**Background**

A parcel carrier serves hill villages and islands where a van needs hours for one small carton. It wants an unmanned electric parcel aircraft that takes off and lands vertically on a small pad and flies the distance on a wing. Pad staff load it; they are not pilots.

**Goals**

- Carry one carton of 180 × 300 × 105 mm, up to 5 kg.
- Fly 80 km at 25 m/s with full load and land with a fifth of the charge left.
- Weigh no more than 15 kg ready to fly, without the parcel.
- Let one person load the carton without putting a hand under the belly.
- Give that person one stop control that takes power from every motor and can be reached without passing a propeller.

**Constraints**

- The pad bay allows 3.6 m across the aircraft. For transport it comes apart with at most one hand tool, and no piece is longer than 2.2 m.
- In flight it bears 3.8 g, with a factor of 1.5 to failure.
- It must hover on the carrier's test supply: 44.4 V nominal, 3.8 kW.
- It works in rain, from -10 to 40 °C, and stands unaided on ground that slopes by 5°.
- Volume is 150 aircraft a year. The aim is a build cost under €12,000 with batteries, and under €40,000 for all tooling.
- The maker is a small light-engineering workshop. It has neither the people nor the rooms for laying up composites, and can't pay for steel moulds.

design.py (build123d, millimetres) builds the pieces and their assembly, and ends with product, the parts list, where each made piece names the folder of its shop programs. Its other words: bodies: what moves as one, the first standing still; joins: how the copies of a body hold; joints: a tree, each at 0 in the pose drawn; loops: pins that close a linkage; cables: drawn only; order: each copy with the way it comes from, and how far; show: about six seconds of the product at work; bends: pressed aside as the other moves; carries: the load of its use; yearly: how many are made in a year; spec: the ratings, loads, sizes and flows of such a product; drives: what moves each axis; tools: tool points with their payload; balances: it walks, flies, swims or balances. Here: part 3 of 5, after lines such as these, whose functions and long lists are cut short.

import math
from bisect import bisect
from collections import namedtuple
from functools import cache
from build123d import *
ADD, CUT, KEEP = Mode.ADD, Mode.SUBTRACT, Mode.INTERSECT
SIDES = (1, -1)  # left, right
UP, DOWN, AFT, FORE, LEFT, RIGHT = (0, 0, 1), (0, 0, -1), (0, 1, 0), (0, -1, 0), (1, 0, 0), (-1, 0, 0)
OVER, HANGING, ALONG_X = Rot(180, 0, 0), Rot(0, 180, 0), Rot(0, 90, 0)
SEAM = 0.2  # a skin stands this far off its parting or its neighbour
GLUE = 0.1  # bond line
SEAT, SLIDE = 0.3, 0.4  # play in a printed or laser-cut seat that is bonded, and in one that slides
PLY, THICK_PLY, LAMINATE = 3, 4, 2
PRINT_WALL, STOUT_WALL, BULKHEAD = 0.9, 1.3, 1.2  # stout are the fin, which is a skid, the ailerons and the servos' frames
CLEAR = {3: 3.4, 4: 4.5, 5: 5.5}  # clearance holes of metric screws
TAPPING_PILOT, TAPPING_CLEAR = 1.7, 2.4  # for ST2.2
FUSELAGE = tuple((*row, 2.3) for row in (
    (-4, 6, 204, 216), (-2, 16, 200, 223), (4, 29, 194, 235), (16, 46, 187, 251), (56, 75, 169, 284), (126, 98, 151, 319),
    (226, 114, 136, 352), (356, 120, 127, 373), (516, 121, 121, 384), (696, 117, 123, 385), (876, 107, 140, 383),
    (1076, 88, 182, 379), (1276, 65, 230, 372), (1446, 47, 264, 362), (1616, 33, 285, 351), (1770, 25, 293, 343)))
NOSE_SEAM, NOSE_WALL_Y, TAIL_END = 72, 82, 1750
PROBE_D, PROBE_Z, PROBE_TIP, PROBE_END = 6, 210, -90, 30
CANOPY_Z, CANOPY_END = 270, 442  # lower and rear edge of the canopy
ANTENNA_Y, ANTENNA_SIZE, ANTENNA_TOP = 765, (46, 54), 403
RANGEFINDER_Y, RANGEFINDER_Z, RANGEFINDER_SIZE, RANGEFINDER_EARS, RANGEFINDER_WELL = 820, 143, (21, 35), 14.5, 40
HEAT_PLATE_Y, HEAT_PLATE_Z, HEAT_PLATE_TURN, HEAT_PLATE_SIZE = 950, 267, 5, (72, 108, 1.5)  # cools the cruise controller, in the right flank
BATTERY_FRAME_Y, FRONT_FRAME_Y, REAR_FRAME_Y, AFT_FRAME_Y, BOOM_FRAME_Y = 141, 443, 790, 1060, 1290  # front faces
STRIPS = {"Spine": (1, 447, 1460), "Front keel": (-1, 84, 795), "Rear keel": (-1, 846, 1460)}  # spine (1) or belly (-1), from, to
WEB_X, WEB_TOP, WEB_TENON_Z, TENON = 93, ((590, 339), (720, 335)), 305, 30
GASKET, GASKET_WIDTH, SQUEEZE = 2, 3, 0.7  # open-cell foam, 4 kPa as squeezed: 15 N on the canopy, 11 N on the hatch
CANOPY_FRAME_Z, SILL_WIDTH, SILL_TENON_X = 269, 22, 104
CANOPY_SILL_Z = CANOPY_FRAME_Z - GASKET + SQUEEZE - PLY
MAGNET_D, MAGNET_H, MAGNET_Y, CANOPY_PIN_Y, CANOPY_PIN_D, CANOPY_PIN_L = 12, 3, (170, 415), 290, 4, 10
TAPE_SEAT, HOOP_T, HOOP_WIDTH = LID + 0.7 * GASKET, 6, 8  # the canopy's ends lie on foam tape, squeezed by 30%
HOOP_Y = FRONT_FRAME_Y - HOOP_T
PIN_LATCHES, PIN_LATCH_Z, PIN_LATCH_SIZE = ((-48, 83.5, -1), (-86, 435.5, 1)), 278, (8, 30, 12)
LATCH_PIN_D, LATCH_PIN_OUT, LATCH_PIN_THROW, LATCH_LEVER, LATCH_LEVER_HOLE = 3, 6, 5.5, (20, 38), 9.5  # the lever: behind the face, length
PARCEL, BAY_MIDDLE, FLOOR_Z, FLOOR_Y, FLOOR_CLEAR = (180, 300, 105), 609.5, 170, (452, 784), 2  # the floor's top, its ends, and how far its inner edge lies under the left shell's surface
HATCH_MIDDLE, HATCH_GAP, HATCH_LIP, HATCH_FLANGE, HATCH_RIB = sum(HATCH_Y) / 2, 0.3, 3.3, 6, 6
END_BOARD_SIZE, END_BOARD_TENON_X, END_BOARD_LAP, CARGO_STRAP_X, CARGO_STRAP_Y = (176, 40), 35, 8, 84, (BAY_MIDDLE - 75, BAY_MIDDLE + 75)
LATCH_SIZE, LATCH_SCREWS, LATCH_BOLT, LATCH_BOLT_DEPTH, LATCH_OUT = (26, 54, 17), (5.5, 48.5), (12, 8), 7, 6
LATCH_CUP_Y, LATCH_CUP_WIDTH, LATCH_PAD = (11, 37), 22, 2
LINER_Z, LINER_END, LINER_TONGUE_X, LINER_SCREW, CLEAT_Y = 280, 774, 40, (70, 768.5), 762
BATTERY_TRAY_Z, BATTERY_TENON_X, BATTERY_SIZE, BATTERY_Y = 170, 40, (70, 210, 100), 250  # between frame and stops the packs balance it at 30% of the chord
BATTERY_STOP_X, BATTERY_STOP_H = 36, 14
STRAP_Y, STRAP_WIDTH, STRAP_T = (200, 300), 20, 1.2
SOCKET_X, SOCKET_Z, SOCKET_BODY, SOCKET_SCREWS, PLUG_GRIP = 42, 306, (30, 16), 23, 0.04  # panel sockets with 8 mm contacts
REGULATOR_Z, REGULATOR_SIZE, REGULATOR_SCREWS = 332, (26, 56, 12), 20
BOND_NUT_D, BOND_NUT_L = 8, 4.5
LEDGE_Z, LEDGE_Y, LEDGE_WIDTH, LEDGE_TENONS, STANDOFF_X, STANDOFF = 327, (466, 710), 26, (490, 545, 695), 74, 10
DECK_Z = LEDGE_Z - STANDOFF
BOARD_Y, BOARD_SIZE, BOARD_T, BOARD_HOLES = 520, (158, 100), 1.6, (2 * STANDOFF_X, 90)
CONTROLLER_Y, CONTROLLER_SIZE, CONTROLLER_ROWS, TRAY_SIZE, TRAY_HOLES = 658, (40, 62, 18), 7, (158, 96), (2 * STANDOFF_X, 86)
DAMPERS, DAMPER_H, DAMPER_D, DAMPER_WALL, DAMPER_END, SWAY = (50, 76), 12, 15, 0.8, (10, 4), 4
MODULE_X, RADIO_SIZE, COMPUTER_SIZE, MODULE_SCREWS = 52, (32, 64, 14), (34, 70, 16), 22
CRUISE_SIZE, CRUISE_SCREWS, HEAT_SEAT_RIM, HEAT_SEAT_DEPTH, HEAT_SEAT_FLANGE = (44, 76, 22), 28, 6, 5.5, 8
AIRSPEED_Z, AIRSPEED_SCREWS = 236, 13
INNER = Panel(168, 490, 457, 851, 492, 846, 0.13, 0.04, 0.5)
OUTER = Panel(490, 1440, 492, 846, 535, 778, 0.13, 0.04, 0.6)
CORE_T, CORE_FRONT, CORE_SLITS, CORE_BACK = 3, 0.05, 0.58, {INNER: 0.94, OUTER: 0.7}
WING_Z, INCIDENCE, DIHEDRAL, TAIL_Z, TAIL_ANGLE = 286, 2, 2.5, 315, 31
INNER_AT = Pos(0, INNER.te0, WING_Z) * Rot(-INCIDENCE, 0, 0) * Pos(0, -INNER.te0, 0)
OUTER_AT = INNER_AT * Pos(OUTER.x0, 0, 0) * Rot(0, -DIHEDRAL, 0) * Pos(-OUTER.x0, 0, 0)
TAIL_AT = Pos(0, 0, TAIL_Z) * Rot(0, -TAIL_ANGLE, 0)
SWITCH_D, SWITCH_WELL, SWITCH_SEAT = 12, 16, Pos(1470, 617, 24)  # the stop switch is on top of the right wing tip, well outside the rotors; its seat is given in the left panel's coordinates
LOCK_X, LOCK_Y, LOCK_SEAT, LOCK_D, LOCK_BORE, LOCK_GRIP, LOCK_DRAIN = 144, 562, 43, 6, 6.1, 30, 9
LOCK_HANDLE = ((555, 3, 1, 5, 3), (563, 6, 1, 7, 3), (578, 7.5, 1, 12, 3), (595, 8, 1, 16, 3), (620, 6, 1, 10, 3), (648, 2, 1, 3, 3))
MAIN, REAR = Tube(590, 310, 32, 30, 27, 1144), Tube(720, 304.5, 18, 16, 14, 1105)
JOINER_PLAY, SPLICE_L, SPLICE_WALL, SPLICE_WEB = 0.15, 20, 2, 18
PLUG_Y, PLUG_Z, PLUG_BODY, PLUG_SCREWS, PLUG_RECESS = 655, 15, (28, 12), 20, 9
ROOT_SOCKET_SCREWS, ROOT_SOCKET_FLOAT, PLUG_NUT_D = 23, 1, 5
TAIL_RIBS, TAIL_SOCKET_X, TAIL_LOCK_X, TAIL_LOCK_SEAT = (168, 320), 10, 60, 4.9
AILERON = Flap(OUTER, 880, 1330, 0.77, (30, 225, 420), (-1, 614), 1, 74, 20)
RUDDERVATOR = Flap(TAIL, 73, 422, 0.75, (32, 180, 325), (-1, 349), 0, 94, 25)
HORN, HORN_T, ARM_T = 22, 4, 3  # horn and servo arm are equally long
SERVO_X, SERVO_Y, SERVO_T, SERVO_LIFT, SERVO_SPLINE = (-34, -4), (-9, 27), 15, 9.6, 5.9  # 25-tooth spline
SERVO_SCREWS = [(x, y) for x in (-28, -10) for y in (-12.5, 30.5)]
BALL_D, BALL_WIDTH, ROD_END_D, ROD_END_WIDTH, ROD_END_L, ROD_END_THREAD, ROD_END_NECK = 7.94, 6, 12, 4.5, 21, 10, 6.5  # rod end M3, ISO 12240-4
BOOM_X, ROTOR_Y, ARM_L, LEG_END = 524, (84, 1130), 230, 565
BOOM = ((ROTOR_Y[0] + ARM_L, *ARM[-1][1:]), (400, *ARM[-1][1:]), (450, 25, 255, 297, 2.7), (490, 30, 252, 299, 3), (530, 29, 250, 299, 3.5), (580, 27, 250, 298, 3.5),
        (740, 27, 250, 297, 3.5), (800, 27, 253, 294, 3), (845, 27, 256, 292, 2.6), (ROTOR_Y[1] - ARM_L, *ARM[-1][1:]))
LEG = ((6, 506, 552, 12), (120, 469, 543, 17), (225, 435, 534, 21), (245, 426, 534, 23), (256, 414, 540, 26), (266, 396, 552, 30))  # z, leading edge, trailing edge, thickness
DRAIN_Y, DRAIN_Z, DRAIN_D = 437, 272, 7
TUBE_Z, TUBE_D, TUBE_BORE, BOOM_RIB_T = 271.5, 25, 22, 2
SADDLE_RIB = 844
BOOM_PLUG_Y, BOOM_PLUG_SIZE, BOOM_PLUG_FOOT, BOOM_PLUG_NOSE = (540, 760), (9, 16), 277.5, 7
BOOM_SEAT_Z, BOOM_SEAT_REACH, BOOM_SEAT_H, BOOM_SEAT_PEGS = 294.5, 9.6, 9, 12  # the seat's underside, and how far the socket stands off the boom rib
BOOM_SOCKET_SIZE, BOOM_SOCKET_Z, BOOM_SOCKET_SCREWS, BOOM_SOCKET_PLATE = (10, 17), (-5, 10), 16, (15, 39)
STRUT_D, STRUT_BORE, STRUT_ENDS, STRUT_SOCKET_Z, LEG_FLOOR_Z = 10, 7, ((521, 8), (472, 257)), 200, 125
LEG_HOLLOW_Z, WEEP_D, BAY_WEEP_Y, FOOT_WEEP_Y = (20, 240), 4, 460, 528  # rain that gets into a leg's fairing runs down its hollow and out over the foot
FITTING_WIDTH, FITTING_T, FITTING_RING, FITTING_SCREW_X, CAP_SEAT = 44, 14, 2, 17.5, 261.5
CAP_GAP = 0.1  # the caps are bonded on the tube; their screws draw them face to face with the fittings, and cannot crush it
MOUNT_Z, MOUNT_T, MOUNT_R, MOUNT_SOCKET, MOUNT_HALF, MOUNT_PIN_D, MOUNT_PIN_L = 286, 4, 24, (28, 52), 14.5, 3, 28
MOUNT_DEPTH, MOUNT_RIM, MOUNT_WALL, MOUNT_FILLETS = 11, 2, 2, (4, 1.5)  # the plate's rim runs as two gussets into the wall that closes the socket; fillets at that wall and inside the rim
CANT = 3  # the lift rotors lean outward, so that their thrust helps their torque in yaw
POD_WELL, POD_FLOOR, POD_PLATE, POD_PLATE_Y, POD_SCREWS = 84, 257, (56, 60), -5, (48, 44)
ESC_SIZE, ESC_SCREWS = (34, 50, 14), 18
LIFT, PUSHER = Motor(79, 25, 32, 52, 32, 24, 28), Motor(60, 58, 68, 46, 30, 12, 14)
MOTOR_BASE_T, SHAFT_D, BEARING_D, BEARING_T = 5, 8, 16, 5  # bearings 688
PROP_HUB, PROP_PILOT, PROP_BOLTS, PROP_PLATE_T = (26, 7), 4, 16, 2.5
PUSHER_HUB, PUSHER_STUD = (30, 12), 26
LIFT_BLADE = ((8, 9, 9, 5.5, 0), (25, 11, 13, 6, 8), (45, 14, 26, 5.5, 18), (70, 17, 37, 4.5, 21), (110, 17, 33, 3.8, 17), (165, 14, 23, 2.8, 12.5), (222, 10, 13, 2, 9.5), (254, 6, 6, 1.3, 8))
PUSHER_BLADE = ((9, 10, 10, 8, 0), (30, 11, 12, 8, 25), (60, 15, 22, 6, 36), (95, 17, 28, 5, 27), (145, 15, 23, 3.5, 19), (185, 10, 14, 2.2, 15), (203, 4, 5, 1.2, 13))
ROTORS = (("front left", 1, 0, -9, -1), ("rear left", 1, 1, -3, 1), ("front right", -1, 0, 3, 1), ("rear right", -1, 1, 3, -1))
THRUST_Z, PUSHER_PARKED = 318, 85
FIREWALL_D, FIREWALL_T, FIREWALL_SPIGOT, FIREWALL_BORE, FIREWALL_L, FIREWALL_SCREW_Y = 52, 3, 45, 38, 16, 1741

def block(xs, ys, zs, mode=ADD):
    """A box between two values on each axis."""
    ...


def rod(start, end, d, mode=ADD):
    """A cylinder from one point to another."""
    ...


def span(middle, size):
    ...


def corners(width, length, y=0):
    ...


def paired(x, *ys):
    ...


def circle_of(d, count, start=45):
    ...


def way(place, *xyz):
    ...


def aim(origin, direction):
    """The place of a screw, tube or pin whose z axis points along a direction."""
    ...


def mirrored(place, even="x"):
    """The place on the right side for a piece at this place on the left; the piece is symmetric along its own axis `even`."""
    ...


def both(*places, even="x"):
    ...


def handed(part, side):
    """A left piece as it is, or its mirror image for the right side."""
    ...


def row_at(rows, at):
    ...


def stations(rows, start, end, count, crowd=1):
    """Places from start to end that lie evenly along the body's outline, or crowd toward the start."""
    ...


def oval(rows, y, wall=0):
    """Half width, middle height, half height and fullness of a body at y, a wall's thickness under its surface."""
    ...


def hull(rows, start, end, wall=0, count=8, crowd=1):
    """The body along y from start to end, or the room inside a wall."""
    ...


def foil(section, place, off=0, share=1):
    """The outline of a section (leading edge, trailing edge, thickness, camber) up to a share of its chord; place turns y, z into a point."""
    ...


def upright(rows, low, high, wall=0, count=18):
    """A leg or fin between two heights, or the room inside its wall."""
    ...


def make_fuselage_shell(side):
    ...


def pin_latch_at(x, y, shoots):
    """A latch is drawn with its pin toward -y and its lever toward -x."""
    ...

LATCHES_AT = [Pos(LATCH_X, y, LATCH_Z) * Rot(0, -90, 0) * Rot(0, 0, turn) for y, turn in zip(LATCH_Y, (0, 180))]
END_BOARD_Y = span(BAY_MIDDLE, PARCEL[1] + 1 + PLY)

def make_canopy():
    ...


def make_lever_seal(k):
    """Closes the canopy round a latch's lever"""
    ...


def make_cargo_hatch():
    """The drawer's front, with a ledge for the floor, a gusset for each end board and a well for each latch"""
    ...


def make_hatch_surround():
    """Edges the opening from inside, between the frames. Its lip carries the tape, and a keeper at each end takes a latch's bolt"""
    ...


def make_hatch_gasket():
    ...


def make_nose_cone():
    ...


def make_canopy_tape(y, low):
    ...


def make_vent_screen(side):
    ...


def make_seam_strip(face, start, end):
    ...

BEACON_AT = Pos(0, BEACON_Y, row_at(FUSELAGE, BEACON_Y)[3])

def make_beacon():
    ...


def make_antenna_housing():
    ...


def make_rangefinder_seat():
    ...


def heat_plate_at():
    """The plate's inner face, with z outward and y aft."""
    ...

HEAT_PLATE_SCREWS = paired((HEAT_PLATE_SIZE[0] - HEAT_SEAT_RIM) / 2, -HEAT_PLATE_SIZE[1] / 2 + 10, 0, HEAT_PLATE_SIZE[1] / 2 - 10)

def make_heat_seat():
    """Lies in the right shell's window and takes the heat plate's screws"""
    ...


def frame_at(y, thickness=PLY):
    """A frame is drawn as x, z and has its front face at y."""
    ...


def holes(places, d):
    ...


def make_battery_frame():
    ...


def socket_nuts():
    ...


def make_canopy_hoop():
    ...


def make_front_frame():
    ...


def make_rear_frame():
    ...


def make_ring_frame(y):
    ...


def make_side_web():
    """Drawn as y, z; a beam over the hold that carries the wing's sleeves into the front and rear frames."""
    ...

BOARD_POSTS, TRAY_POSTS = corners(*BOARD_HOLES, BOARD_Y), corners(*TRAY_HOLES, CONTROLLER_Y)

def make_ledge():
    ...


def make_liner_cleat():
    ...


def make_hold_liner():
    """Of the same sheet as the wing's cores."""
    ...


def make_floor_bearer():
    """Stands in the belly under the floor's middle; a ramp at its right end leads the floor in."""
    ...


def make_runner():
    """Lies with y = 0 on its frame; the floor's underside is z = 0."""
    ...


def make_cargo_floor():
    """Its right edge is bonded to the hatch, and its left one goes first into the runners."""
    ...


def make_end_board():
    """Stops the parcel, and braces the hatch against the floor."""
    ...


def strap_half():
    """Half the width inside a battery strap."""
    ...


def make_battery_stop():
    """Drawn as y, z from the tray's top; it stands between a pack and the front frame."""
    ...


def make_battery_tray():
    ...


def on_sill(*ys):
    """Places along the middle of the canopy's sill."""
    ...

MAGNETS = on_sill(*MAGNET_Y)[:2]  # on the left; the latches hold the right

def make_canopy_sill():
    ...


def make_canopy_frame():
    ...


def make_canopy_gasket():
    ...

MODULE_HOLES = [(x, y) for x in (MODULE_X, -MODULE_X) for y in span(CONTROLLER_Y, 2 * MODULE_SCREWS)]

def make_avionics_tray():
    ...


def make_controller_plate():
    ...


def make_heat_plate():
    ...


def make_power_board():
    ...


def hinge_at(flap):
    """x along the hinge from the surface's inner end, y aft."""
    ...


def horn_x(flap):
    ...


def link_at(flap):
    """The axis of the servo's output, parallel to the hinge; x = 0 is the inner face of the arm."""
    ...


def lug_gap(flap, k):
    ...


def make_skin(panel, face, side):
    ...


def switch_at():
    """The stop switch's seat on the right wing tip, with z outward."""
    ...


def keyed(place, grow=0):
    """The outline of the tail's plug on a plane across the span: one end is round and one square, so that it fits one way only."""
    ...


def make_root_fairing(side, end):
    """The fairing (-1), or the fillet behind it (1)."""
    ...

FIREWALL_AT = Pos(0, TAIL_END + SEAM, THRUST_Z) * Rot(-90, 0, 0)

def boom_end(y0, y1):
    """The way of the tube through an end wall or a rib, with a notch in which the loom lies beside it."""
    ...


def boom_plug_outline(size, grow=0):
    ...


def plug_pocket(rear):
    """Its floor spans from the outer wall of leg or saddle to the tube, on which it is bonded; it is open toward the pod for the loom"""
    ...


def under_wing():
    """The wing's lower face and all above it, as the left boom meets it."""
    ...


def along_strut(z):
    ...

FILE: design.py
@cache
def left_leg():
    start, end, rib = BOOM[0][0] + SEAM / 2, LEG_END - SEAM / 2, STRUT_ENDS[1][0]
    bottom, top = LEG_HOLLOW_Z
    with BuildPart() as leg:
        add(upright(LEG, LEG[0][0], LEG[-1][0], 0, 26))
        with BuildPart(mode=CUT):
            add(upright(LEG, bottom, top, PRINT_WALL + 0.1, 16))
            rod(along_strut(STRUT_SOCKET_Z), along_strut(260), 22, CUT)  # the strut's socket fills the root from flank to flank
            with BuildPart(mode=CUT):  # a floor halfway up, with a hole for the powder
                block((-20, 20), (400, 600), span(LEG_FLOOR_Z, BULKHEAD))
                rod(*(along_strut(z) + Vector(0, 14, 0) for z in span(LEG_FLOOR_Z, 8)), 6, CUT)
        add(hull(BOOM, start, end, 0, 24))
        add(hull(BOOM, start + BOOM_RIB_T, rib - 6, PRINT_WALL + 0.1, 16), mode=CUT)
        add(hull(BOOM, rib + 6, end - BOOM_RIB_T, PRINT_WALL + 0.1, 8), mode=CUT)
        boom_end(start - 1, start + 4)
        boom_end(rib - 7, rib + 7)
        add(plug_pocket(0))
        rod((0, end - 4, TUBE_Z), (0, end + 1, TUBE_Z), TUBE_D + SEAT, CUT)
        block(span(0, TUBE_D + SEAT), (end - BOOM_RIB_T - 1, end + 1), (TUBE_Z, WING_Z + 10), CUT)  # the rear wall is a cradle, open toward the wing
        rod(along_strut(0), along_strut(STRUT_ENDS[1][1] + 3), STRUT_D + SEAT, CUT)  # runs up to the boom tube
        rod((0, rib + 22, 230), (0, rib + 22, 258), 7, CUT)  # lets the powder out
        rod((-40, DRAIN_Y, DRAIN_Z), (-15, DRAIN_Y, DRAIN_Z), DRAIN_D, CUT)
        rod((0, BAY_WEEP_Y, top - 1), (0, BAY_WEEP_Y, TUBE_Z), WEEP_D, CUT)  # drains the fairing's front bay into the hollow
        rod((0, FOOT_WEEP_Y, bottom + 1), (-15, FOOT_WEEP_Y, bottom + 1), WEEP_D, CUT)  # drains the hollow through the inner flank
        add(under_wing(), mode=CUT)
    return leg.part


def make_leg(side):
    return handed(left_leg(), side)


@cache
def left_saddle():
    start, end, rib = LEG_END + SEAM / 2, BOOM[-1][0] - SEAM / 2, SADDLE_RIB
    with BuildPart() as saddle:
        add(hull(BOOM, start, end, 0, 20))
        add(hull(BOOM, start - 1, rib, PRINT_WALL + 0.1, 22), mode=CUT)
        add(hull(BOOM, rib + 6, end - BOOM_RIB_T, PRINT_WALL + 0.1, 4), mode=CUT)
        boom_end(rib - 1, rib + 7)
        add(plug_pocket(1))
        boom_end(end - 4, end + 1)
        for x, y in paired(FITTING_SCREW_X, MAIN.y, REAR.y):  # the key's way to the boom screws
            rod((x, y, 240), (x, y, CAP_SEAT), 10, CUT)
        add(under_wing(), mode=CUT)
    return saddle.part


def make_boom_saddle(side):
    return handed(left_saddle(), side)


def make_boom_fitting(tube):
    """A ring on a joiner's sleeve with a cradle for the boom tube, whose axis is y"""
    top = tube.z - TUBE_Z
    with BuildPart() as fitting:
        with BuildSketch(Plane.YZ) as outline:
            with Locations((0, top)):
                Circle(tube.sleeve / 2 + FITTING_RING)
            with Locations((0, (top + CAP_GAP / 2) / 2)):
                Rectangle(FITTING_T, top - CAP_GAP / 2)
            fillet(outline.vertices().filter_by(lambda v: 5 < v.Y < top and abs(abs(v.X) - FITTING_T / 2) < 0.01), 7)
            holes([(0, top)], tube.sleeve + 0.1)
        extrude(amount=FITTING_WIDTH / 2, both=True)
        rod((0, -FITTING_T, 0), (0, FITTING_T, 0), TUBE_D, CUT)
        for side in SIDES:
            rod((side * FITTING_SCREW_X, 0, 0), (side * FITTING_SCREW_X, 0, 14), 5, CUT)  # M5
            rod((side * FITTING_SCREW_X, 0, 0), (side * FITTING_SCREW_X, 0, 16), 4.2, CUT)
    return fitting.part


def make_boom_cap():
    seat = CAP_SEAT - TUBE_Z
    with BuildPart() as cap:
        with BuildSketch(Plane.XZ) as outline:
            Circle(TUBE_D / 2 + FITTING_RING)
            Rectangle(FITTING_WIDTH, -2 * seat)
            fillet(outline.vertices().filter_by(lambda v: abs(v.X) < FITTING_SCREW_X and abs(v.Y - seat) < 0.01), 3.2)
            Circle(TUBE_D / 2, mode=CUT)
            split(bisect_by=Plane.XZ.offset(CAP_GAP / 2))
        extrude(amount=FITTING_T / 2, both=True)
        for side in SIDES:
            rod((side * FITTING_SCREW_X, 0, seat), (side * FITTING_SCREW_X, 0, 0), CLEAR[5], CUT)
    return cap.part


MOUNT_ROOT = MOUNT_SOCKET[0] - MOUNT_WALL


def mount_outline():
    """The motor mount's plate seen from above, and its socket seen along the tube."""
    waist = Vector(MOUNT_HALF, MOUNT_ROOT - 2)
    tangent = math.degrees(math.atan2(waist.Y, waist.X) - math.acos(MOUNT_R / waist.length))
    with BuildSketch() as plate:
        with BuildLine():
            rim = CenterArc((0, 0), MOUNT_R, -90, 90 + tangent)
            FilletPolyline(rim @ 1, waist, (MOUNT_HALF, MOUNT_SOCKET[1]), radius=3.2)
            Line((MOUNT_HALF, MOUNT_SOCKET[1]), (0, MOUNT_SOCKET[1]))
            mirror(about=Plane.YZ)
        make_face()
    with BuildSketch() as socket:
        Circle(MOUNT_HALF)
        with Locations((0, (MOUNT_Z - TUBE_Z) / 2)):
            Rectangle(2 * MOUNT_HALF, MOUNT_Z - TUBE_Z)
    return plate.sketch, socket.sketch


def make_motor_mount():
    """Its top, on which the motor stands, is z = 0. It is bonded on the tube, and a cross pin sets its angle"""
    plate, socket = mount_outline()
    axis, pin = TUBE_Z - MOUNT_Z, sum(MOUNT_SOCKET) / 2
    with BuildPart() as mount:
        extrude(plate, amount=axis)
        extrude(Plane.XZ.offset(-MOUNT_SOCKET[1]) * Pos(0, axis) * socket, amount=MOUNT_SOCKET[1] - MOUNT_ROOT)
        with BuildSketch(Plane.YZ):
            with Locations((MOUNT_ROOT, -MOUNT_DEPTH)):
                RectangleRounded(4 * MOUNT_R, MOUNT_R, MOUNT_FILLETS[0], align=Align.MAX)
        extrude(amount=2 * MOUNT_R, both=True, mode=CUT)
        with BuildPart(mode=CUT) as pocket:
            rod((0, 0, axis), (0, 0, -MOUNT_T), 2 * (MOUNT_R - MOUNT_RIM))
            fillet(pocket.edges().group_by(Axis.Z)[-1], MOUNT_FILLETS[1])
        Hole(7)
        with Locations(*circle_of(LIFT.bolts, 4)):
            Hole(CLEAR[4] / 2)
        rod((0, MOUNT_SOCKET[0], axis), (0, MOUNT_SOCKET[1], axis), TUBE_D + GLUE, CUT)
        rod((-MOUNT_R, pin, axis), (MOUNT_R, pin, axis), MOUNT_PIN_D + 0.05, CUT)
    return mount.part


def make_pod_plate():
    with BuildPart() as plate:
        with BuildSketch():
            RectangleRounded(*POD_PLATE, 5)
            holes(corners(*POD_SCREWS), TAPPING_CLEAR)
            holes([(0, y) for y in span(0, 2 * ESC_SCREWS)], CLEAR[3])
        extrude(amount=1.5)
    return plate.part


def make_propeller_plate():
    with BuildPart() as plate:
        with BuildSketch():
            Circle(PROP_HUB[0] / 2)
            Circle(PROP_PILOT / 2 + 0.1, mode=CUT)
            holes(circle_of(PROP_BOLTS, 4), 3.2)
        extrude(amount=PROP_PLATE_T)
    return plate.part


# Bought units

def bearing_heights(motor):
    return 1, motor.bell - 1 - BEARING_T


def make_motor_base(motor):
    with BuildPart() as base:
        with BuildSketch():
            Circle(motor.base / 2)
            holes(circle_of(motor.base - 4, 4, 0), 15)
            holes(circle_of(motor.bolts, 4), 4)  # M4
        extrude(amount=MOTOR_BASE_T)
        rod((0, 0, 0), (0, 0, motor.bell - 1), BEARING_D + 6)
        rod((0, 0, 0), (0, 0, motor.bell), BEARING_D - 2, CUT)
        for z in bearing_heights(motor):
            rod((0, 0, z), (0, 0, z + BEARING_T), BEARING_D, CUT)
    return base.part


def make_motor_stator(motor):
    radius = motor.d / 2 - 3.5
    with BuildPart() as stator:
        with BuildSketch(Plane.XY.offset(MOTOR_BASE_T + 3)):
            Circle(radius)
            Circle(BEARING_D / 2 + 3, mode=CUT)
            with PolarLocations(radius, motor.teeth):
                Rectangle(0.8 * radius, 1.6, mode=CUT)
        extrude(amount=motor.bell - MOTOR_BASE_T - 5)
    return stator.part


def make_motor_bearing():  # 688-2Z
    with BuildPart() as bearing:
        rod((0, 0, 0), (0, 0, BEARING_T), BEARING_D)
        Hole(SHAFT_D / 2 + 0.02)
    return bearing.part


def make_motor_bell(motor):
    with BuildPart() as bell:
        with BuildSketch(Plane.XY.offset(MOTOR_BASE_T + 1.5)):
            Circle(motor.d / 2)
            Circle(motor.d / 2 - 3, mode=CUT)
            with PolarLocations(motor.d / 2 - 3, motor.poles):
                Rectangle(3, 1.5, mode=CUT)  # between the magnets
        extrude(amount=motor.bell - MOTOR_BASE_T - 1.5)
    return bell.part


def make_motor_top(motor):
    stud = (PROP_PILOT, PROP_HUB[1] + PROP_PLATE_T) if motor is LIFT else (SHAFT_D, PUSHER_STUD)
    with BuildPart() as top:
        rod((0, 0, motor.bell), (0, 0, motor.bell + 4), motor.d)
        fillet(top.edges().group_by(Axis.Z)[-1], 2.5)
        rod((0, 0, 1), (0, 0, motor.seat), SHAFT_D)
        rod((0, 0, motor.bell), (0, 0, motor.seat), PROP_HUB[0])
        rod((0, 0, motor.seat), (0, 0, motor.seat + stud[1]), stud[0])
        with Locations((0, 0, motor.seat)):
            with Locations(*circle_of(PROP_BOLTS, 4) if motor is LIFT else circle_of(motor.d * 0.68, 6)):
                Hole(1.5 if motor is LIFT else 5, 6)
    return top.part


@cache
def propeller(rows, hub, bore, bolts):
    """Turns anticlockwise about z and thrusts toward +z; it lies on z = 0."""
    wires = []
    for r in stations(rows, rows[0][0], rows[-1][0], 16):
        _, ahead, behind, thick, pitch = row_at(rows, r)
        sin, cos = math.sin(math.radians(pitch)), math.cos(math.radians(pitch))
        section = (-ahead, behind, thick / (ahead + behind), 0.04 * min(r / 70, 1) ** 2)
        wires.append(foil(section, lambda u, v: (u * cos + v * sin, r, hub[1] / 2 + 0.3 - u * sin + v * cos)))
    with BuildPart() as prop:
        rod((0, 0, 0), (0, 0, hub[1]), hub[0])
        with PolarLocations(0, 2):
            add(Solid.make_loft(wires))
        rod((0, 0, hub[1]), (0, 0, hub[1] + 5), hub[0] + 0.6, CUT)
        rod((0, 0, -5), (0, 0, 0), hub[0] + 0.6, CUT)
        Hole(bore / 2 + 0.03)
        for x, y in circle_of(bolts, 4) if bolts else ():
            rod((x, y, 0), (x, y, hub[1]), 3.2, CUT)
    return prop.part


def make_lift_propeller(hand):
    return handed(propeller(LIFT_BLADE, PROP_HUB, PROP_PILOT, PROP_BOLTS), hand)


def make_pusher_propeller():
    """Turns anticlockwise about z, so that its nut draws tight, and thrusts toward -z."""
    return propeller(PUSHER_BLADE, PUSHER_HUB, SHAFT_D, 0).mirror(Plane.XY.offset(PUSHER_HUB[1] / 2))


def make_module(size, screws, sockets=0):
    """A cased unit that stands on z = 0 and has two M3 holes below and two rows of sockets on top"""
    width, length, height = size
    with BuildPart() as module:
        with BuildSketch():
            RectangleRounded(width, length, 3)
        extrude(amount=height)
        chamfer(module.edges().group_by(Axis.Z)[-1], 1)
        for y in span(0, 2 * screws):
            rod((0, y, 0), (0, y, 6), 3, CUT)
        if sockets:
            with Locations((0, 0, height)):
                with GridLocations(width / 2, length / (sockets + 1), 2, sockets):
                    Box(10, 4, 2, mode=CUT)
        else:
            with Locations((0, 0, height)):
                with GridLocations(4, 0, int(width / 4) - 1, 1):
                    Box(2, length / 2, 5, mode=CUT)  # cooling fins
    return module.part


def make_servo_case():
    with BuildPart() as case:
        block(SERVO_X, SERVO_Y, span(0, SERVO_T))
        fillet(case.edges().filter_by(Axis.X), 1.5)
        block((SERVO_X[0] + 2, SERVO_X[1] - 2), (SERVO_Y[0] - 6.5, SERVO_Y[1] + 6.5), (-1, 1))
        for x, y in SERVO_SCREWS:
            rod((x, y, -1), (x, y, 1), TAPPING_CLEAR, CUT)
        rod((SERVO_X[1], 0, 0), (-1, 0, 0), 11)
        rod((SERVO_X[1] - 5, 0, 0), (0, 0, 0), SERVO_SPLINE + 0.06, CUT)
    return case.part


def make_servo_output():
    with BuildPart() as output:
        with BuildSketch(Plane.YZ):
            Circle(5)
            Polygon((-4.5, 0), (-3.5, -HORN), (3.5, -HORN), (4.5, 0), align=None)
            with Locations((0, -HORN)):
                Circle(3.6)
                Circle(1.55, mode=CUT)
        extrude(amount=ARM_T)
        rod((SERVO_X[1] - 4.9, 0, 0), (ARM_T + 1.5, 0, 0), SERVO_SPLINE)
    return output.part


def make_rod_end():
    """The ball's bore is y, the shank points to -z"""
    with BuildPart() as body:
        rod((0, -ROD_END_WIDTH / 2, 0), (0, ROD_END_WIDTH / 2, 0), ROD_END_D)
        fillet(body.edges().filter_by(GeomType.CIRCLE), 0.15 * ROD_END_WIDTH)
        rod((0, 0, -ROD_END_L), (0, 0, -(BALL_D + ROD_END_D) / 4), ROD_END_NECK)
        with BuildSketch(Plane.XY.offset(-ROD_END_L)):
            RegularPolygon(3.5, 6, major_radius=False)
        extrude(amount=3)
        rod((0, 0, -ROD_END_L), (0, 0, ROD_END_THREAD - ROD_END_L), 3, CUT)  # M3
        for side in SIDES:  # the race lies a little below the eye's faces
            rod((0, side * 0.45 * ROD_END_WIDTH, 0), (0, side * 0.55 * ROD_END_WIDTH, 0), 0.7 * BALL_D + 0.3 * ROD_END_D, CUT)
        Sphere(BALL_D / 2 + 0.03, mode=CUT)
    return body.part


def make_rod_end_ball():
    with BuildPart() as ball:
        Sphere(BALL_D / 2)
        Box(BALL_D, BALL_WIDTH, BALL_D, mode=KEEP)
        rod((0, -BALL_WIDTH / 2, 0), (0, BALL_WIDTH / 2, 0), 3, CUT)
    return ball.part


def make_link_rod(flap):  # M3
    with BuildPart() as stud:
        rod((0, 0, -link_rod(flap)), (0, 0, 0), 3)
    return stud.part


def make_tube(d, bore, length):
    with BuildPart() as tube:
        rod((0, 0, 0), (0, 0, length), d)
        if bore:
            Hole(bore / 2)
    return tube.part


def make_chamfered(d, bore, length, lead_in):
    """A rod or tube that is pushed into close bores"""
    with BuildPart() as bar:
        rod((0, 0, 0), (0, 0, length), d)
        chamfer(bar.edges().filter_by(GeomType.CIRCLE), lead_in)
        if bore:
            Hole(bore / 2)
    return bar.part


def make_joiner(tube):
    return make_chamfered(tube.joiner, tube.bore, tube.length, 0.7)


def make_boom_tube():
    """Both cross holes are drilled in one jig, on which the caps are bonded too"""
    length, pin = TUBE_Y[1] - TUBE_Y[0], (MOUNT_SOCKET[1] - MOUNT_SOCKET[0]) / 2
    with BuildPart() as tube:
        add(make_tube(TUBE_D, TUBE_BORE, length))
        for z in (pin, length - pin):
            rod((-TUBE_D, 0, z), (TUBE_D, 0, z), MOUNT_PIN_D + 0.05, CUT)
    return tube.part


def make_lock_pin():
    with BuildPart() as pin:
        rod((0, 0, -LOCK_GRIP - 6), (0, 0, 0), LOCK_D)
        chamfer(pin.edges().group_by(Axis.Z)[0], 0.9)
        rod((0, 0, 0), (0, 0, 1.5), 8)
        rod((0, 0, 1.5), (0, 0, 2.5), LOCK_D)
        rod((0, 0, 2.5), (0, 0, 3.5), 8)  # the handle is moulded round this head
        with Locations(*[(0, side * (LOCK_D / 2 - 0.6), -LOCK_GRIP - 1.1) for side in SIDES]):
            Sphere(1.1)
    return pin.part


def make_lock_handle():
    with BuildPart() as handle:
        add(Pos(0, -LOCK_Y, 0) * hull(LOCK_HANDLE, LOCK_HANDLE[0][0], LOCK_HANDLE[-1][0], 0, 12))
        for low, high, d in ((-1, 1.5, 8), (1.5, 2.5, LOCK_D), (2.5, 4.5, 8), (4.5, 10, 7)):
            rod((0, 0, low), (0, 0, high), d, CUT)
    return handle.part


def make_lock_button():
    with BuildPart() as button:
        rod((0, 0, 3.5), (0, 0, 4.5), 8)
        rod((0, 0, 4.5), (0, 0, 9), 7)
        fillet(button.edges().group_by(Axis.Z)[-1], 1)
    return button.part


def make_wing_plug():
    """Two 5 mm power contacts and ten signal pins; its flange lies on the root rib's outer face, at x = 0"""
    with BuildPart() as plug:
        with BuildSketch(Plane.YZ.offset(-11.5)):
            SlotOverall(*PLUG_BODY)
        extrude(amount=23.5)
        chamfer(plug.edges().group_by(Axis.X)[0], 1.2)
        with BuildSketch(Plane.YZ):
            SlotOverall(2 * PLUG_SCREWS + 9, 17)
            holes([(y, 0) for y in span(0, 2 * PLUG_SCREWS)], CLEAR[3])
        extrude(amount=-2.5)
        for y in (-8, 8):
            rod((-11.5, y, 0), (-4.5, y, 0), 5.1, CUT)
    return plug.part


def make_root_socket():
    """The insert, which floats in its plate and finds the plug by its funnel; the plate's back lies at x = 0"""
    with BuildPart() as socket:
        for x, length, grow in ((-12, 18, 4), (-1.6, 1.5, 8), (2.1, 1.5, 8)):
            with BuildSketch(Plane.YZ.offset(x)):
                SlotOverall(PLUG_BODY[0] + grow, PLUG_BODY[1] + grow)
            extrude(amount=length)
        with BuildSketch(Plane.YZ.offset(6)):
            SlotOverall(PLUG_BODY[0] + 0.2, PLUG_BODY[1] + 0.2)
        extrude(amount=-8.7, mode=CUT)
        chamfer(socket.faces().sort_by(Axis.X)[-1].inner_wires()[0].edges(), 1.2)
        for y in (-8, 8):
            rod((-3, y, 0), (3, y, 0), 5)
    return socket.part


def make_root_socket_plate():
    with BuildPart() as plate:
        with BuildSketch(Plane.YZ):
            SlotOverall(2 * ROOT_SOCKET_SCREWS + 9, 24)
            SlotOverall(*(size + 4 + 2 * ROOT_SOCKET_FLOAT for size in PLUG_BODY), mode=CUT)
            holes([(y, 0) for y in span(0, 2 * ROOT_SOCKET_SCREWS)], TAPPING_CLEAR)
        extrude(amount=2)
    return plate.part


def make_tail_plug():
    """Its shoulder lies behind the tail's root rib"""
    with BuildPart() as plug:
        extrude(keyed(Plane.XY, -4), amount=-6)
        chamfer(plug.edges().group_by(Axis.Z)[0], 0.8)
        extrude(keyed(Plane.XY), amount=9)
        extrude(keyed(Plane.XY.offset(PLY), 2), amount=1.5)
    return plug.part


def make_tail_socket():
    """Its sprung contacts meet the plug's pads anywhere in 0.6 of play a side"""
    with BuildPart() as socket:
        extrude(keyed(Plane.XY.offset(-11)), amount=10.8)
        extrude(keyed(Plane.XY, -2.8), amount=-6.2, mode=CUT)
    return socket.part


def make_boom_socket():
    """Two 3.5 mm power contacts and the throttle pair, in an insert that floats between two collars and finds the plug by its funnel; its plate's back lies at z = 0"""
    (width, length), (mouth, top) = BOOM_SOCKET_SIZE, BOOM_SOCKET_Z
    with BuildPart() as socket:
        extrude(Pos(0, 0, mouth) * boom_plug_outline(BOOM_SOCKET_SIZE), amount=top - mouth)
        for z in (-3.6, 0.1):
            extrude(Pos(0, 0, z) * boom_plug_outline((width, length + 6)), amount=1.5)
        extrude(Pos(0, 0, mouth) * boom_plug_outline(BOOM_PLUG_SIZE, -1.8), amount=BOOM_PLUG_NOSE, mode=CUT)
        chamfer(socket.faces().sort_by(Axis.Z)[0].inner_wires()[0].edges(), 1)
    return socket.part


def make_boom_socket_plate():
    with BuildPart() as plate:
        with BuildSketch():
            add(boom_plug_outline(BOOM_SOCKET_PLATE))
            add(boom_plug_outline(BOOM_SOCKET_SIZE, 2 * ROOT_SOCKET_FLOAT), mode=CUT)
            holes([(0, y) for y in span(0, 2 * BOOM_SOCKET_SCREWS)], TAPPING_CLEAR)
        extrude(amount=-2)
    return plate.part


def make_boom_plug():
    """Drawn in its socket's place, 0.5 short of home; its loom leaves at a right angle"""
    shoulder = BOOM_SOCKET_Z[0] - 0.5
    with BuildPart() as plug:
        extrude(Pos(0, 0, shoulder) * boom_plug_outline(BOOM_PLUG_SIZE, -2), amount=BOOM_PLUG_NOSE)
        chamfer(plug.edges().group_by(Axis.Z)[-1], 0.8)
        extrude(Pos(0, 0, shoulder) * boom_plug_outline(BOOM_PLUG_SIZE), amount=BOOM_PLUG_FOOT - BOOM_SEAT_Z - shoulder)
    return plug.part


def make_latch_case():
    """Lies behind z = 0 and shoots its bolt toward -y"""
    (width, length, depth), floor = LATCH_SIZE, -LATCH_BOLT_DEPTH - LATCH_BOLT[1] - 0.1
    with BuildPart() as case:
        block(span(0, width), (0, length), (-depth, 0))
        fillet(case.edges().filter_by(Axis.Z), 2)
        block(span(0, LATCH_BOLT[0] + 0.2), (0, LATCH_CUP_Y[0]), (floor, 0.1 - LATCH_BOLT_DEPTH), CUT)
        block(span(0, LATCH_CUP_WIDTH + 0.2), (LATCH_CUP_Y[0], LATCH_CUP_Y[1] + LATCH_OUT), (floor, 0), CUT)
        for y in LATCH_SCREWS:
            rod((0, y, -6), (0, y, 0), 3, CUT)  # M3
    return case.part


def make_latch_bolt():
    """Its ramp lets the hatch snap home; a finger in its cup draws it, and pulls the drawer"""
    front, back, (start, end) = -LATCH_BOLT_DEPTH, -LATCH_BOLT_DEPTH - LATCH_BOLT[1], LATCH_CUP_Y
    with BuildPart() as bolt:
        with BuildSketch(Plane.YZ):
            Polygon((-LATCH_OUT, front), (-LATCH_OUT, front - 1), (-0.5, back), (start, back), (start, front), align=None)
        extrude(amount=LATCH_BOLT[0] / 2, both=True)
        block(span(0, LATCH_CUP_WIDTH), LATCH_CUP_Y, (back, -0.3))
        block(span(0, LATCH_CUP_WIDTH - 3), (start + 2, end - 5), (-3, 0), CUT)
        block(span(0, LATCH_CUP_WIDTH - 3), (start + 2, end - 1.5), (back + 1.5, -3), CUT)  # the finger hooks under this lip
    return bolt.part


def make_pin_latch():
    width, length, height = PIN_LATCH_SIZE
    with BuildPart() as case:
        block(span(0, width), (0, length), span(0, height))
        rod((0, 0, 0), (0, length - 1, 0), LATCH_PIN_D + 0.1, CUT)
        with BuildSketch(Plane.YZ):
            with Locations((LATCH_LEVER[0] + LATCH_PIN_THROW / 2, 0)):
                SlotCenterToCenter(LATCH_PIN_THROW, LATCH_PIN_D + 0.04)
        extrude(amount=-width, mode=CUT)
    return case.part


def make_latch_pin():
    behind, length = LATCH_LEVER
    with BuildPart() as pin:
        rod((0, -LATCH_PIN_OUT, 0), (0, behind + 3, 0), LATCH_PIN_D)
        chamfer(pin.edges().group_by(Axis.Y)[0], 0.8)
        rod((0, behind, 0), (-length, behind, 0), LATCH_PIN_D - 0.04)
    return pin.part


def make_battery():
    with BuildPart() as pack:
        block(span(0, BATTERY_SIZE[0]), span(0, BATTERY_SIZE[1]), (0, BATTERY_SIZE[2]))
        fillet(pack.edges().filter_by(Axis.Y), 4)
    return pack.part


def make_strap(half, load, deck):
    """A loop round a deck, whose top is z = 0, and the load on it"""
    with BuildPart() as strap:
        with BuildSketch(Plane.XZ):
            with Locations((0, (load - deck) / 2)):
                RectangleRounded(2 * (half + STRAP_T), load + deck + 2 * STRAP_T, 0.1 + STRAP_T)
                RectangleRounded(2 * half, load + deck, 0.1, mode=CUT)
        extrude(amount=STRAP_WIDTH / 2, both=True)
    return strap.part


def make_battery_socket():
    """Its flange lies on z = 0"""
    with BuildPart() as socket:
        with BuildSketch(Plane.XY.offset(-12)):
            RectangleRounded(*SOCKET_BODY, 1.5)
        extrude(amount=12)
        with BuildSketch():
            RectangleRounded(2 * SOCKET_SCREWS + 10, SOCKET_BODY[1] + 3, 3)
            holes(paired(SOCKET_SCREWS, 0), CLEAR[4])
        extrude(amount=2.5)
        block(span(0, SOCKET_BODY[0] - 3), span(0, SOCKET_BODY[1] - 3), (-7, 3), CUT)
    return socket.part


def make_battery_plug():
    with BuildPart() as plug:
        block(span(0, SOCKET_BODY[0] - 3 + PLUG_GRIP), span(0, SOCKET_BODY[1] - 3 + PLUG_GRIP), (-7, 2.5))
        with BuildSketch(Plane.XY.offset(2.5)):
            RectangleRounded(SOCKET_BODY[0] - 1, SOCKET_BODY[1] - 1, 2)
        extrude(amount=18)
    return plug.part


def make_arming_switch():
    with BuildPart() as switch:
        rod((0, 0, -18), (0, 0, 0), SWITCH_D)  # M12 x 0.75
        rod((0, 0, 0), (0, 0, 2), SWITCH_D + 3)
        rod((0, 0, 2), (0, 0, 4), SWITCH_D - 3)
    return switch.part


def make_probe():
    with BuildPart() as probe:
        rod((0, PROBE_TIP, 0), (0, PROBE_END, 0), PROBE_D)
        fillet(probe.edges().group_by(Axis.Y)[0], 1.5)
        rod((0, PROBE_TIP, 0), (0, PROBE_TIP + 20, 0), 2, CUT)
    return probe.part


def make_eared_unit(width, length, height, ears):
    """A small sensor on a flange that lies on z = 0 and has a hole at each end"""
    with BuildPart() as unit:
        with BuildSketch():
            RectangleRounded(width, length, 3)
            holes([(0, y) for y in span(0, 2 * ears)], TAPPING_CLEAR)
        extrude(amount=2)
        block(span(0, width - 1), span(0, 2 * ears - 9), (min(height, 0), max(height, 2)))
    return unit.part


def make_flat_unit(width, length, height):
    with BuildPart() as unit:
        with BuildSketch():
            RectangleRounded(width, length, 3)
        extrude(amount=height)
    return unit.part


def make_bonding_nut(thread, d, length):
    with BuildPart() as nut:
        rod((0, 0, 0), (0, 0, 1.5), d + 1.5 * thread)
        rod((0, 0, -length), (0, 0, 0), d)
        Hole(thread / 2)
    return nut.part


def make_damper():
    """A hollow ball between two ends with threaded inserts, which meet as a stop"""
    (end, height), middle = DAMPER_END, DAMPER_H / 2
    with BuildPart() as damper:
        for wall, mode in ((0, ADD), (DAMPER_WALL, CUT)):
            with BuildSketch(Plane.XZ):
                with Locations((end / 2 - 1, middle)):
                    Ellipse((DAMPER_D - end) / 2 + 1 - wall, middle - 1.5 - wall)
                split(bisect_by=Plane.YZ.offset(end / 2 - 1))
            revolve(axis=Axis.Z, mode=mode)
        for z in (0, DAMPER_H - height):
            rod((0, 0, z), (0, 0, z + height), end)
            rod((0, 0, z), (0, 0, z + height), 3, CUT)  # M3
    return damper.part


def make_thumb_screw():  # M3 x 8
    with BuildPart() as screw:
        rod((0, 0, 0), (0, 0, 3), 9)
        chamfer(screw.edges().group_by(Axis.Z)[-1], 0.5)
        rod((0, 0, -8), (0, 0, 0), 3)
    return screw.part


def make_nut(d, flats, height, collar=0):
    """A nut, lock nut or hexagon standoff on z = 0."""
    with BuildPart() as nut:
        with BuildSketch():
            RegularPolygon(flats / 2, 6, major_radius=False)
        extrude(amount=height)
        if collar:
            rod((0, 0, height), (0, 0, height + collar), flats - 0.4)
        Hole(d / 2)
    return nut.part


# Heads: diameter, height, key
HEADS = {"ISO4762 M3": (5.5, 3, 2.5), "ISO4762 M4": (7, 4, 3), "ISO4762 M5": (8.5, 5, 4), "ISO7380 M3": (5.7, 1.65, 2), "ISO7380 M4": (7.6, 2.2, 2.5), "TAPPING 2.2": (4.2, 1.8, 1.5)}


@cache
def make_screw(name):
    kind, length = name.split("x")
    (head, height, key), d = HEADS[kind], float(kind.split()[1].lstrip("M"))
    with BuildPart() as screw:
        rod((0, 0, 0), (0, 0, height), head)
        fillet(screw.edges().group_by(Axis.Z)[-1], 0.3 if kind.startswith("ISO4762") else 0.6 * height)
        rod((0, 0, -float(length)), (0, 0, 0), d)
        with BuildSketch(Plane.XY.offset(height)):
            RegularPolygon(key / 2, 6, major_radius=False)
        extrude(amount=-0.6 * height, mode=CUT)
    return screw.part


# Screws that have no self-locking nut are set with thread lock where they go into metal
SCREWS = {
    "Motor screw": "ISO4762 M4x8", "Propeller screw": "ISO4762 M3x14", "Boom screw": "ISO4762 M5x20", "Pusher screw": "ISO4762 M4x8",
    **{name: "TAPPING 2.2x6.5" for name in ("Pod screw", "Servo screw", "Cover screw", "Socket screw", "Boom socket screw", "Sensor screw", "Heat plate screw")}, "Rod stop screw": "TAPPING 2.2x9.5",
    **{name: "ISO7380 M3x6" for name in ("Lift controller screw", "Module screw", "Board screw", "Tray screw", "Plug screw", "Firewall screw", "Latch screw")},
    **{name: "ISO7380 M3x8" for name in ("Regulator screw", "Ledge screw", "Tail lock screw")},
    "Damper screw": "ISO7380 M3x5", "Battery socket screw": "ISO7380 M4x8", "Link screw": "ISO4762 M3x16"}


# Places, left side first

ARMS_AT = [Pos(side * BOOM_X, ROTOR_Y[rear], 0) * Rot(0, 0, 180 * rear) for _, side, rear, *_ in ROTORS]
MOTORS_AT = [Pos(side * BOOM_X, ROTOR_Y[rear], TUBE_Z) * Rot(0, side * CANT, 0) * Rot(0, 0, 180 * rear) * Pos(0, 0, MOUNT_Z - TUBE_Z) for _, side, rear, *_ in ROTORS]
ROTORS_AT = [motor * Rot(0, 0, rotor[3]) for motor, rotor in zip(MOTORS_AT, ROTORS)]
PROPS_AT = [rotor * Pos(0, 0, LIFT.seat) for rotor in ROTORS_AT]
PUSHER_AT = FIREWALL_AT * Pos(0, 0, FIREWALL_T)
PUSHER_PROP_AT = PUSHER_AT * Pos(0, 0, PUSHER.seat) * Rot(0, 0, PUSHER_PARKED)
BOOM_AT = Pos(BOOM_X, 0, 0)
TUBE_Y = (ROTOR_Y[0] + MOUNT_SOCKET[0], ROTOR_Y[1] - MOUNT_SOCKET[0])
SPAR_END = OUTER.x1 + 1
TAIL_ROD_END = TAIL_RIBS[1] + 10
CONTROLS = ((AILERON, OUTER_AT), (RUDDERVATOR, TAIL_AT))
BOARD_AT, TRAY_Z, HEAT_PLATE_AT = Pos(0, BOARD_Y, DECK_Z) * HANGING, DECK_Z - LAMINATE, heat_plate_at()

CONTROLLER_Z, POSTS = DECK_Z + DAMPER_H, sorted(BOARD_POSTS + TRAY_POSTS, reverse=True)
SOCKET_Y = FRONT_FRAME_Y + PLY - BOND_NUT_L
SOCKETS_AT = [Pos(side * SOCKET_X, SOCKET_Y, SOCKET_Z) * Rot(90, 0, 0) for side in SIDES]
REGULATOR_AT = Location(Plane((0, FRONT_FRAME_Y + PLY, REGULATOR_Z), x_dir=UP, z_dir=AFT))
AIRSPEED_AT = Pos(0, NOSE_WALL_Y, AIRSPEED_Z) * Rot(-90, 0, 90)
RANGEFINDER_AT = Pos(0, RANGEFINDER_Y, RANGEFINDER_Z) * OVER
LINK_ANTENNA_AT = frame_at(AFT_FRAME_Y - 2, 2) * Pos(round(oval(FUSELAGE, AFT_FRAME_Y)[0]) - 11, round(oval(FUSELAGE, AFT_FRAME_Y)[1]), 0)


def controls(places, even="x"):
    """For each of left and right aileron, left and right ruddervator: places(flap), given in its panel."""
    return [p for flap, panel in CONTROLS for p in both(*(panel * place for place in places(flap)), even=even)]


def bushes(flap):
    """Each with its z pointing away from its lug."""
    return [hinge_at(flap) * aim((lug + side * lug_gap(flap, k) / 2, 0, 0), (side, 0, 0)) for k, lug in enumerate(flap.lugs) for side in SIDES]


def link_ends(flap):
    """The middles of the two balls: on the servo's arm and on the horn."""
    ball = Pos(ARM_T + BALL_WIDTH / 2, 0, -HORN)
    return link_at(flap) * ball, hinge_at(flap) * Pos(horn_x(flap), 0, 0) * ball


def rod_ends(flap):
    a, b = link_ends(flap)
    along, across = (b.position - a.position).normalized(), way(a, 1, 0, 0)
    return [Location(Plane(end.position, x_dir=across.cross(along * sign), z_dir=along * sign)) for end, sign in ((a, -1), (b, 1))]


def hinge_rod(flap):
    return flap.rod[1] - flap.rod[0]


def link_rod(flap):
    return flap.link - 2 * (ROD_END_L - ROD_END_THREAD + 1)


def link_rod_at(flap):
    return rod_ends(flap)[0] * Pos(0, 0, (link_rod(flap) - flap.link) / 2)


if __name__ == "__main__":
    screw = {name: make_screw(size) for name, size in SCREWS.items()}
    mount, pod_plate, prop_plate, cap = make_motor_mount(), make_pod_plate(), make_propeller_plate(), make_boom_cap()
    lock_nut, bonding_nut, magnet, bearing = make_nut(3, 5.5, 2.4, 1.6), make_bonding_nut(4, BOND_NUT_D, BOND_NUT_L), make_tube(MAGNET_D, 0, MAGNET_H), make_motor_bearing()

    def copies(part, places):
        return [place * part for place in places]

    assembly = Compound(children=[
        Location() * make_fuselage_shell(1),  # Left shell-1
        Location() * make_fuselage_shell(-1),  # Right shell-1
        Location() * make_seam_strip(*STRIPS["Spine"]),  # Spine strip-1
        Location() * make_seam_strip(*STRIPS["Front keel"]),  # Front keel strip-1
        Location() * make_seam_strip(*STRIPS["Rear keel"]),  # Rear keel strip-1
        Location() * make_nose_cone(),  # Nose cone-1
        Pos(0, 0, PROBE_Z) * make_probe(),  # Pitot probe-1
        AIRSPEED_AT * make_eared_unit(18, 2 * AIRSPEED_SCREWS + 7, 9, AIRSPEED_SCREWS),  # Airspeed sensor-1
        Location() * make_rangefinder_seat(),  # Rangefinder seat-1
        RANGEFINDER_AT * make_eared_unit(*RANGEFINDER_SIZE, -11, RANGEFINDER_EARS),  # Rangefinder-1
        *copies(screw["Sensor screw"], [at * Pos(0, y, 2) for at, ears in ((AIRSPEED_AT, AIRSPEED_SCREWS), (RANGEFINDER_AT, RANGEFINDER_EARS)) for y in (-ears, ears)]),  # Sensor screw
        Location() * make_antenna_housing(),  # Antenna housing-1
        Pos(0, ANTENNA_Y, ANTENNA_TOP - 3 - GLUE) * OVER * make_flat_unit(32, 40, 10),  # Satellite receiver-1
        LINK_ANTENNA_AT * make_flat_unit(10, 60, 2),  # Link antenna-1
        mirrored(LINK_ANTENNA_AT) * make_flat_unit(10, 60, 2),  # Cellular antenna-1
        BEACON_AT * make_beacon(),  # Beacon-1
        frame_at(BATTERY_FRAME_Y) * make_battery_frame(),  # Battery frame-1
        frame_at(FRONT_FRAME_Y) * make_front_frame(),  # Front frame-1
        frame_at(REAR_FRAME_Y) * make_rear_frame(),  # Rear frame-1
        frame_at(AFT_FRAME_Y) * make_ring_frame(AFT_FRAME_Y),  # Aft frame-1
        frame_at(BOOM_FRAME_Y) * make_ring_frame(BOOM_FRAME_Y),  # Cone frame-1
        *copies(make_side_web(), [Location(Plane.YZ.offset(x)) for x in (WEB_X, -WEB_X - PLY)]),  # Side web
        *copies(make_ledge(), both(Pos(0, 0, LEDGE_Z + PLY / 2), even="z")),  # Ledge
        frame_at(HATCH_MIDDLE - PLY / 2) * make_floor_bearer(),  # Floor bearer-1
        *copies(make_runner(), [Pos(0, y, FLOOR_Z - PLY) * Rot(0, 0, turn) for y, turn in ((FRONT_FRAME_Y + PLY, 0), (REAR_FRAME_Y, 180))]),  # Runner
        Pos(0, 0, LINER_Z + CORE_T) * make_liner_cleat(),  # Liner cleat-1
        *copies(make_bonding_nut(3, PLUG_NUT_D, PLY), [Pos(x, y, LINER_Z + CORE_T + PLY) for x, y in paired(*LINER_SCREW)]),  # Liner nut
        Pos(0, 0, LINER_Z) * make_hold_liner(),  # Hold liner-1
        *copies(make_thumb_screw(), [Pos(x, y, LINER_Z) * OVER for x, y in paired(*LINER_SCREW)]),  # Liner screw
        Pos(0, 0, BATTERY_TRAY_Z) * make_battery_tray(),  # Battery tray-1
        *copies(make_battery_stop(), [Pos(side * BATTERY_STOP_X, 0, BATTERY_TRAY_Z + THICK_PLY) * Location(Plane.YZ) for side in SIDES]),  # Battery stop
        Pos(0, 0, CANOPY_SILL_Z) * make_canopy_sill(),  # Canopy sill-1
        *copies(bonding_nut, [aim((x, FRONT_FRAME_Y + PLY, z), AFT) for x, z in socket_nuts()]),  # Bonding nut
        Location() * make_vent_screen(1),  # Left vent screen-1
        Location() * make_vent_screen(-1),  # Right vent screen-1
        frame_at(HOOP_Y, HOOP_T) * make_canopy_hoop(),  # Canopy hoop-1
        Location() * make_canopy_tape((NOSE_SEAM + NOSE_WALL_Y) / 2, CANOPY_Z),  # Front canopy tape-1
        Location() * make_canopy_tape(HOOP_Y + GASKET_WIDTH / 2, CANOPY_SILL_Z + PLY),  # Rear canopy tape-1
        Location() * make_canopy(),  # Canopy-1
        Pos(0, 0, CANOPY_FRAME_Z) * make_canopy_frame(),  # Canopy frame-1
        Pos(0, 0, CANOPY_SILL_Z + PLY) * make_canopy_gasket(),  # Canopy gasket-1
        *copies(magnet, [Pos(x, y, (CANOPY_SILL_Z + PLY + CANOPY_FRAME_Z) / 2 - MAGNET_H * below) for below in (1, 0) for x, y in MAGNETS]),  # Magnet
        *copies(make_tube(CANOPY_PIN_D, 0, CANOPY_PIN_L), [Pos(x, y, CANOPY_FRAME_Z + PLY - CANOPY_PIN_L) for x, y in on_sill(CANOPY_PIN_Y)]),  # Canopy pin
        *copies(make_pin_latch(), [pin_latch_at(*latch) for latch in PIN_LATCHES]),  # Canopy latch case
        *copies(make_latch_pin(), [pin_latch_at(*latch) for latch in PIN_LATCHES]),  # Canopy latch pin
        Location() * make_lever_seal(0),  # Front lever seal-1
        Location() * make_lever_seal(1),  # Rear lever seal-1
        Location() * make_cargo_hatch(),  # Cargo hatch-1
        Pos(0, 0, FLOOR_Z - PLY) * make_cargo_floor(),  # Cargo floor-1
        *copies(make_end_board(), [Pos(0, y, FLOOR_Z) * Rot(90, 0, 0) for y in END_BOARD_Y]),  # End board
        *copies(make_strap(CARGO_STRAP_X, 0, PLY), [Pos(0, y, FLOOR_Z) for y in CARGO_STRAP_Y]),  # Cargo strap
        *copies(make_latch_case(), LATCHES_AT),  # Hatch latch case
        *copies(make_latch_bolt(), LATCHES_AT),  # Hatch latch bolt
        *copies(screw["Latch screw"], [at * Pos(0, y, LATCH_PAD) for at in LATCHES_AT for y in LATCH_SCREWS]),  # Latch screw
        Location() * make_hatch_surround(),  # Hatch surround-1
        Location() * make_hatch_gasket(),  # Hatch gasket-1
        *copies(make_battery(), [Pos(side * (strap_half() - BATTERY_SIZE[0] / 2), BATTERY_Y, BATTERY_TRAY_Z + THICK_PLY) for side in SIDES]),  # Battery
        *copies(make_strap(strap_half(), BATTERY_SIZE[2], THICK_PLY), [Pos(0, y, BATTERY_TRAY_Z + THICK_PLY) for y in STRAP_Y]),  # Battery strap
        *copies(make_battery_socket(), SOCKETS_AT),  # Battery socket
        *copies(make_battery_plug(), SOCKETS_AT),  # Battery plug
        *copies(screw["Battery socket screw"], [at * Pos(x, 0, 2.5) for at in SOCKETS_AT for x in span(0, 2 * SOCKET_SCREWS)]),  # Battery socket screw
        REGULATOR_AT * make_module(REGULATOR_SIZE, REGULATOR_SCREWS),  # Servo regulator-1
        *copies(screw["Regulator screw"], [REGULATOR_AT * Pos(0, y, -PLY) * OVER for y in span(0, 2 * REGULATOR_SCREWS)]),  # Regulator screw
        switch_at() * make_arming_switch(),  # Arming switch-1
        switch_at() * Pos(0, 0, -PLY) * OVER * make_nut(SWITCH_D, 14, 2),  # Switch nut-1
        *copies(make_nut(3, 5.5, STANDOFF), [Pos(x, y, DECK_Z) for x, y in POSTS]),  # Standoff
        *copies(screw["Ledge screw"], [Pos(x, y, LEDGE_Z + PLY) for x, y in POSTS]),  # Ledge screw
        BOARD_AT * make_power_board(),  # Power board-1
        *copies(screw["Board screw"], [BOARD_AT * Pos(x, y, BOARD_T) for x, y in corners(*BOARD_HOLES)]),  # Board screw
        Pos(0, 0, TRAY_Z) * make_avionics_tray(),  # Avionics tray-1
        *copies(screw["Tray screw"], [Pos(x, y, TRAY_Z) * OVER for x, y in TRAY_POSTS]),  # Tray screw
        *copies(make_damper(), [Pos(x, y, DECK_Z) for x, y in corners(*DAMPERS, CONTROLLER_Y)]),  # Damper
        *copies(screw["Damper screw"], [Pos(x, y, 0) * end for end in (Pos(0, 0, TRAY_Z) * OVER, Pos(0, 0, CONTROLLER_Z + LAMINATE)) for x, y in corners(*DAMPERS, CONTROLLER_Y)]),  # Damper screw
        Pos(0, CONTROLLER_Y, CONTROLLER_Z) * make_controller_plate(),  # Controller plate-1
        Pos(0, CONTROLLER_Y, CONTROLLER_Z) * HANGING * make_module(CONTROLLER_SIZE, MODULE_SCREWS, CONTROLLER_ROWS),  # Flight controller-1
        Pos(MODULE_X, CONTROLLER_Y, TRAY_Z) * HANGING * make_module(RADIO_SIZE, MODULE_SCREWS),  # Radio-1
        Pos(-MODULE_X, CONTROLLER_Y, TRAY_Z) * HANGING * make_module(COMPUTER_SIZE, MODULE_SCREWS),  # Companion computer-1
        *copies(screw["Module screw"], [Pos(x, y, DECK_Z) for x, y in MODULE_HOLES]),  # Module screw
        *copies(screw["Module screw"], [Pos(0, y, CONTROLLER_Z + LAMINATE) for y in span(CONTROLLER_Y, 2 * MODULE_SCREWS)]),  # Module screw
        *copies(screw["Module screw"], [HEAT_PLATE_AT * Pos(0, y, HEAT_PLATE_SIZE[2]) for y in span(0, 2 * CRUISE_SCREWS)]),  # Module screw
        HEAT_PLATE_AT * make_heat_seat(),  # Heat seat-1
        HEAT_PLATE_AT * make_heat_plate(),  # Heat plate-1
        HEAT_PLATE_AT * OVER * make_module(CRUISE_SIZE, CRUISE_SCREWS),  # Cruise controller-1
        *copies(screw["Heat plate screw"], [HEAT_PLATE_AT * Pos(x, y, HEAT_PLATE_SIZE[2]) for x, y in HEAT_PLATE_SCREWS]),  # Heat plate screw
        # wing roots
        aim((-INNER.x0 + SEAM, MAIN.y, MAIN.z), LEFT) * make_tube(MAIN.sleeve, MAIN.joiner + JOINER_PLAY, 2 * (INNER.x0 - SEAM)),  # Main centre sleeve-1
        aim((-INNER.x0 + SEAM, REAR.y, REAR.z), LEFT) * make_tube(REAR.sleeve, REAR.joiner + JOINER_PLAY, 2 * (INNER.x0 - SEAM)),  # Rear centre sleeve-1
        aim((-MAIN.length / 2, MAIN.y, MAIN.z), LEFT) * make_joiner(MAIN),  # Main joiner-1
        aim((-REAR.length / 2, REAR.y, REAR.z), LEFT) * make_joiner(REAR),  # Rear joiner-1
        INNER_AT * make_root_fairing(1, -1),  # Left root fairing-1
        INNER_AT * make_root_fairing(1, 1),  # Left root fillet-1
        mirrored(INNER_AT) * make_root_fairing(-1, -1),  # Right root fairing-1
        mirrored(INNER_AT) * make_root_fairing(-1, 1),  # Right root fillet-1
        *copies(make_root_socket(), both(INNER_AT * Pos(INNER.x0 - PLUG_RECESS, PLUG_Y, PLUG_Z), even="y")),  # Root socket
        *copies(make_root_socket_plate(), both(INNER_AT * Pos(INNER.x0 - PLUG_RECESS, PLUG_Y, PLUG_Z), even="y")),  # Root socket plate
        *copies(screw["Socket screw"], both(*[INNER_AT * aim((INNER.x0 - PLUG_RECESS + 2, y, PLUG_Z), LEFT) for y in span(PLUG_Y, 2 * ROOT_SOCKET_SCREWS)])),  # Socket screw
        *copies(make_lock_pin(), both(INNER_AT * Pos(LOCK_X, LOCK_Y, LOCK_SEAT))),  # Wing lock pin
        *copies(make_lock_handle(), both(INNER_AT * Pos(LOCK_X, LOCK_Y, LOCK_SEAT))),  # Wing lock handle
        *copies(make_lock_button(), both(INNER_AT * Pos(LOCK_X, LOCK_Y, LOCK_SEAT))),  # Wing lock button
        # wings
        INNER_AT * make_skin(INNER, 1, 1),  # Left inner upper skin-1
        INNER_AT * make_skin(INNER, -1, 1),  # Left inner lower skin-1
        OUTER_AT * make_skin(OUTER, 1, 1),  # Left outer upper skin-1
        OUTER_AT * make_skin(OUTER, -1, 1),  # Left outer lower skin-1
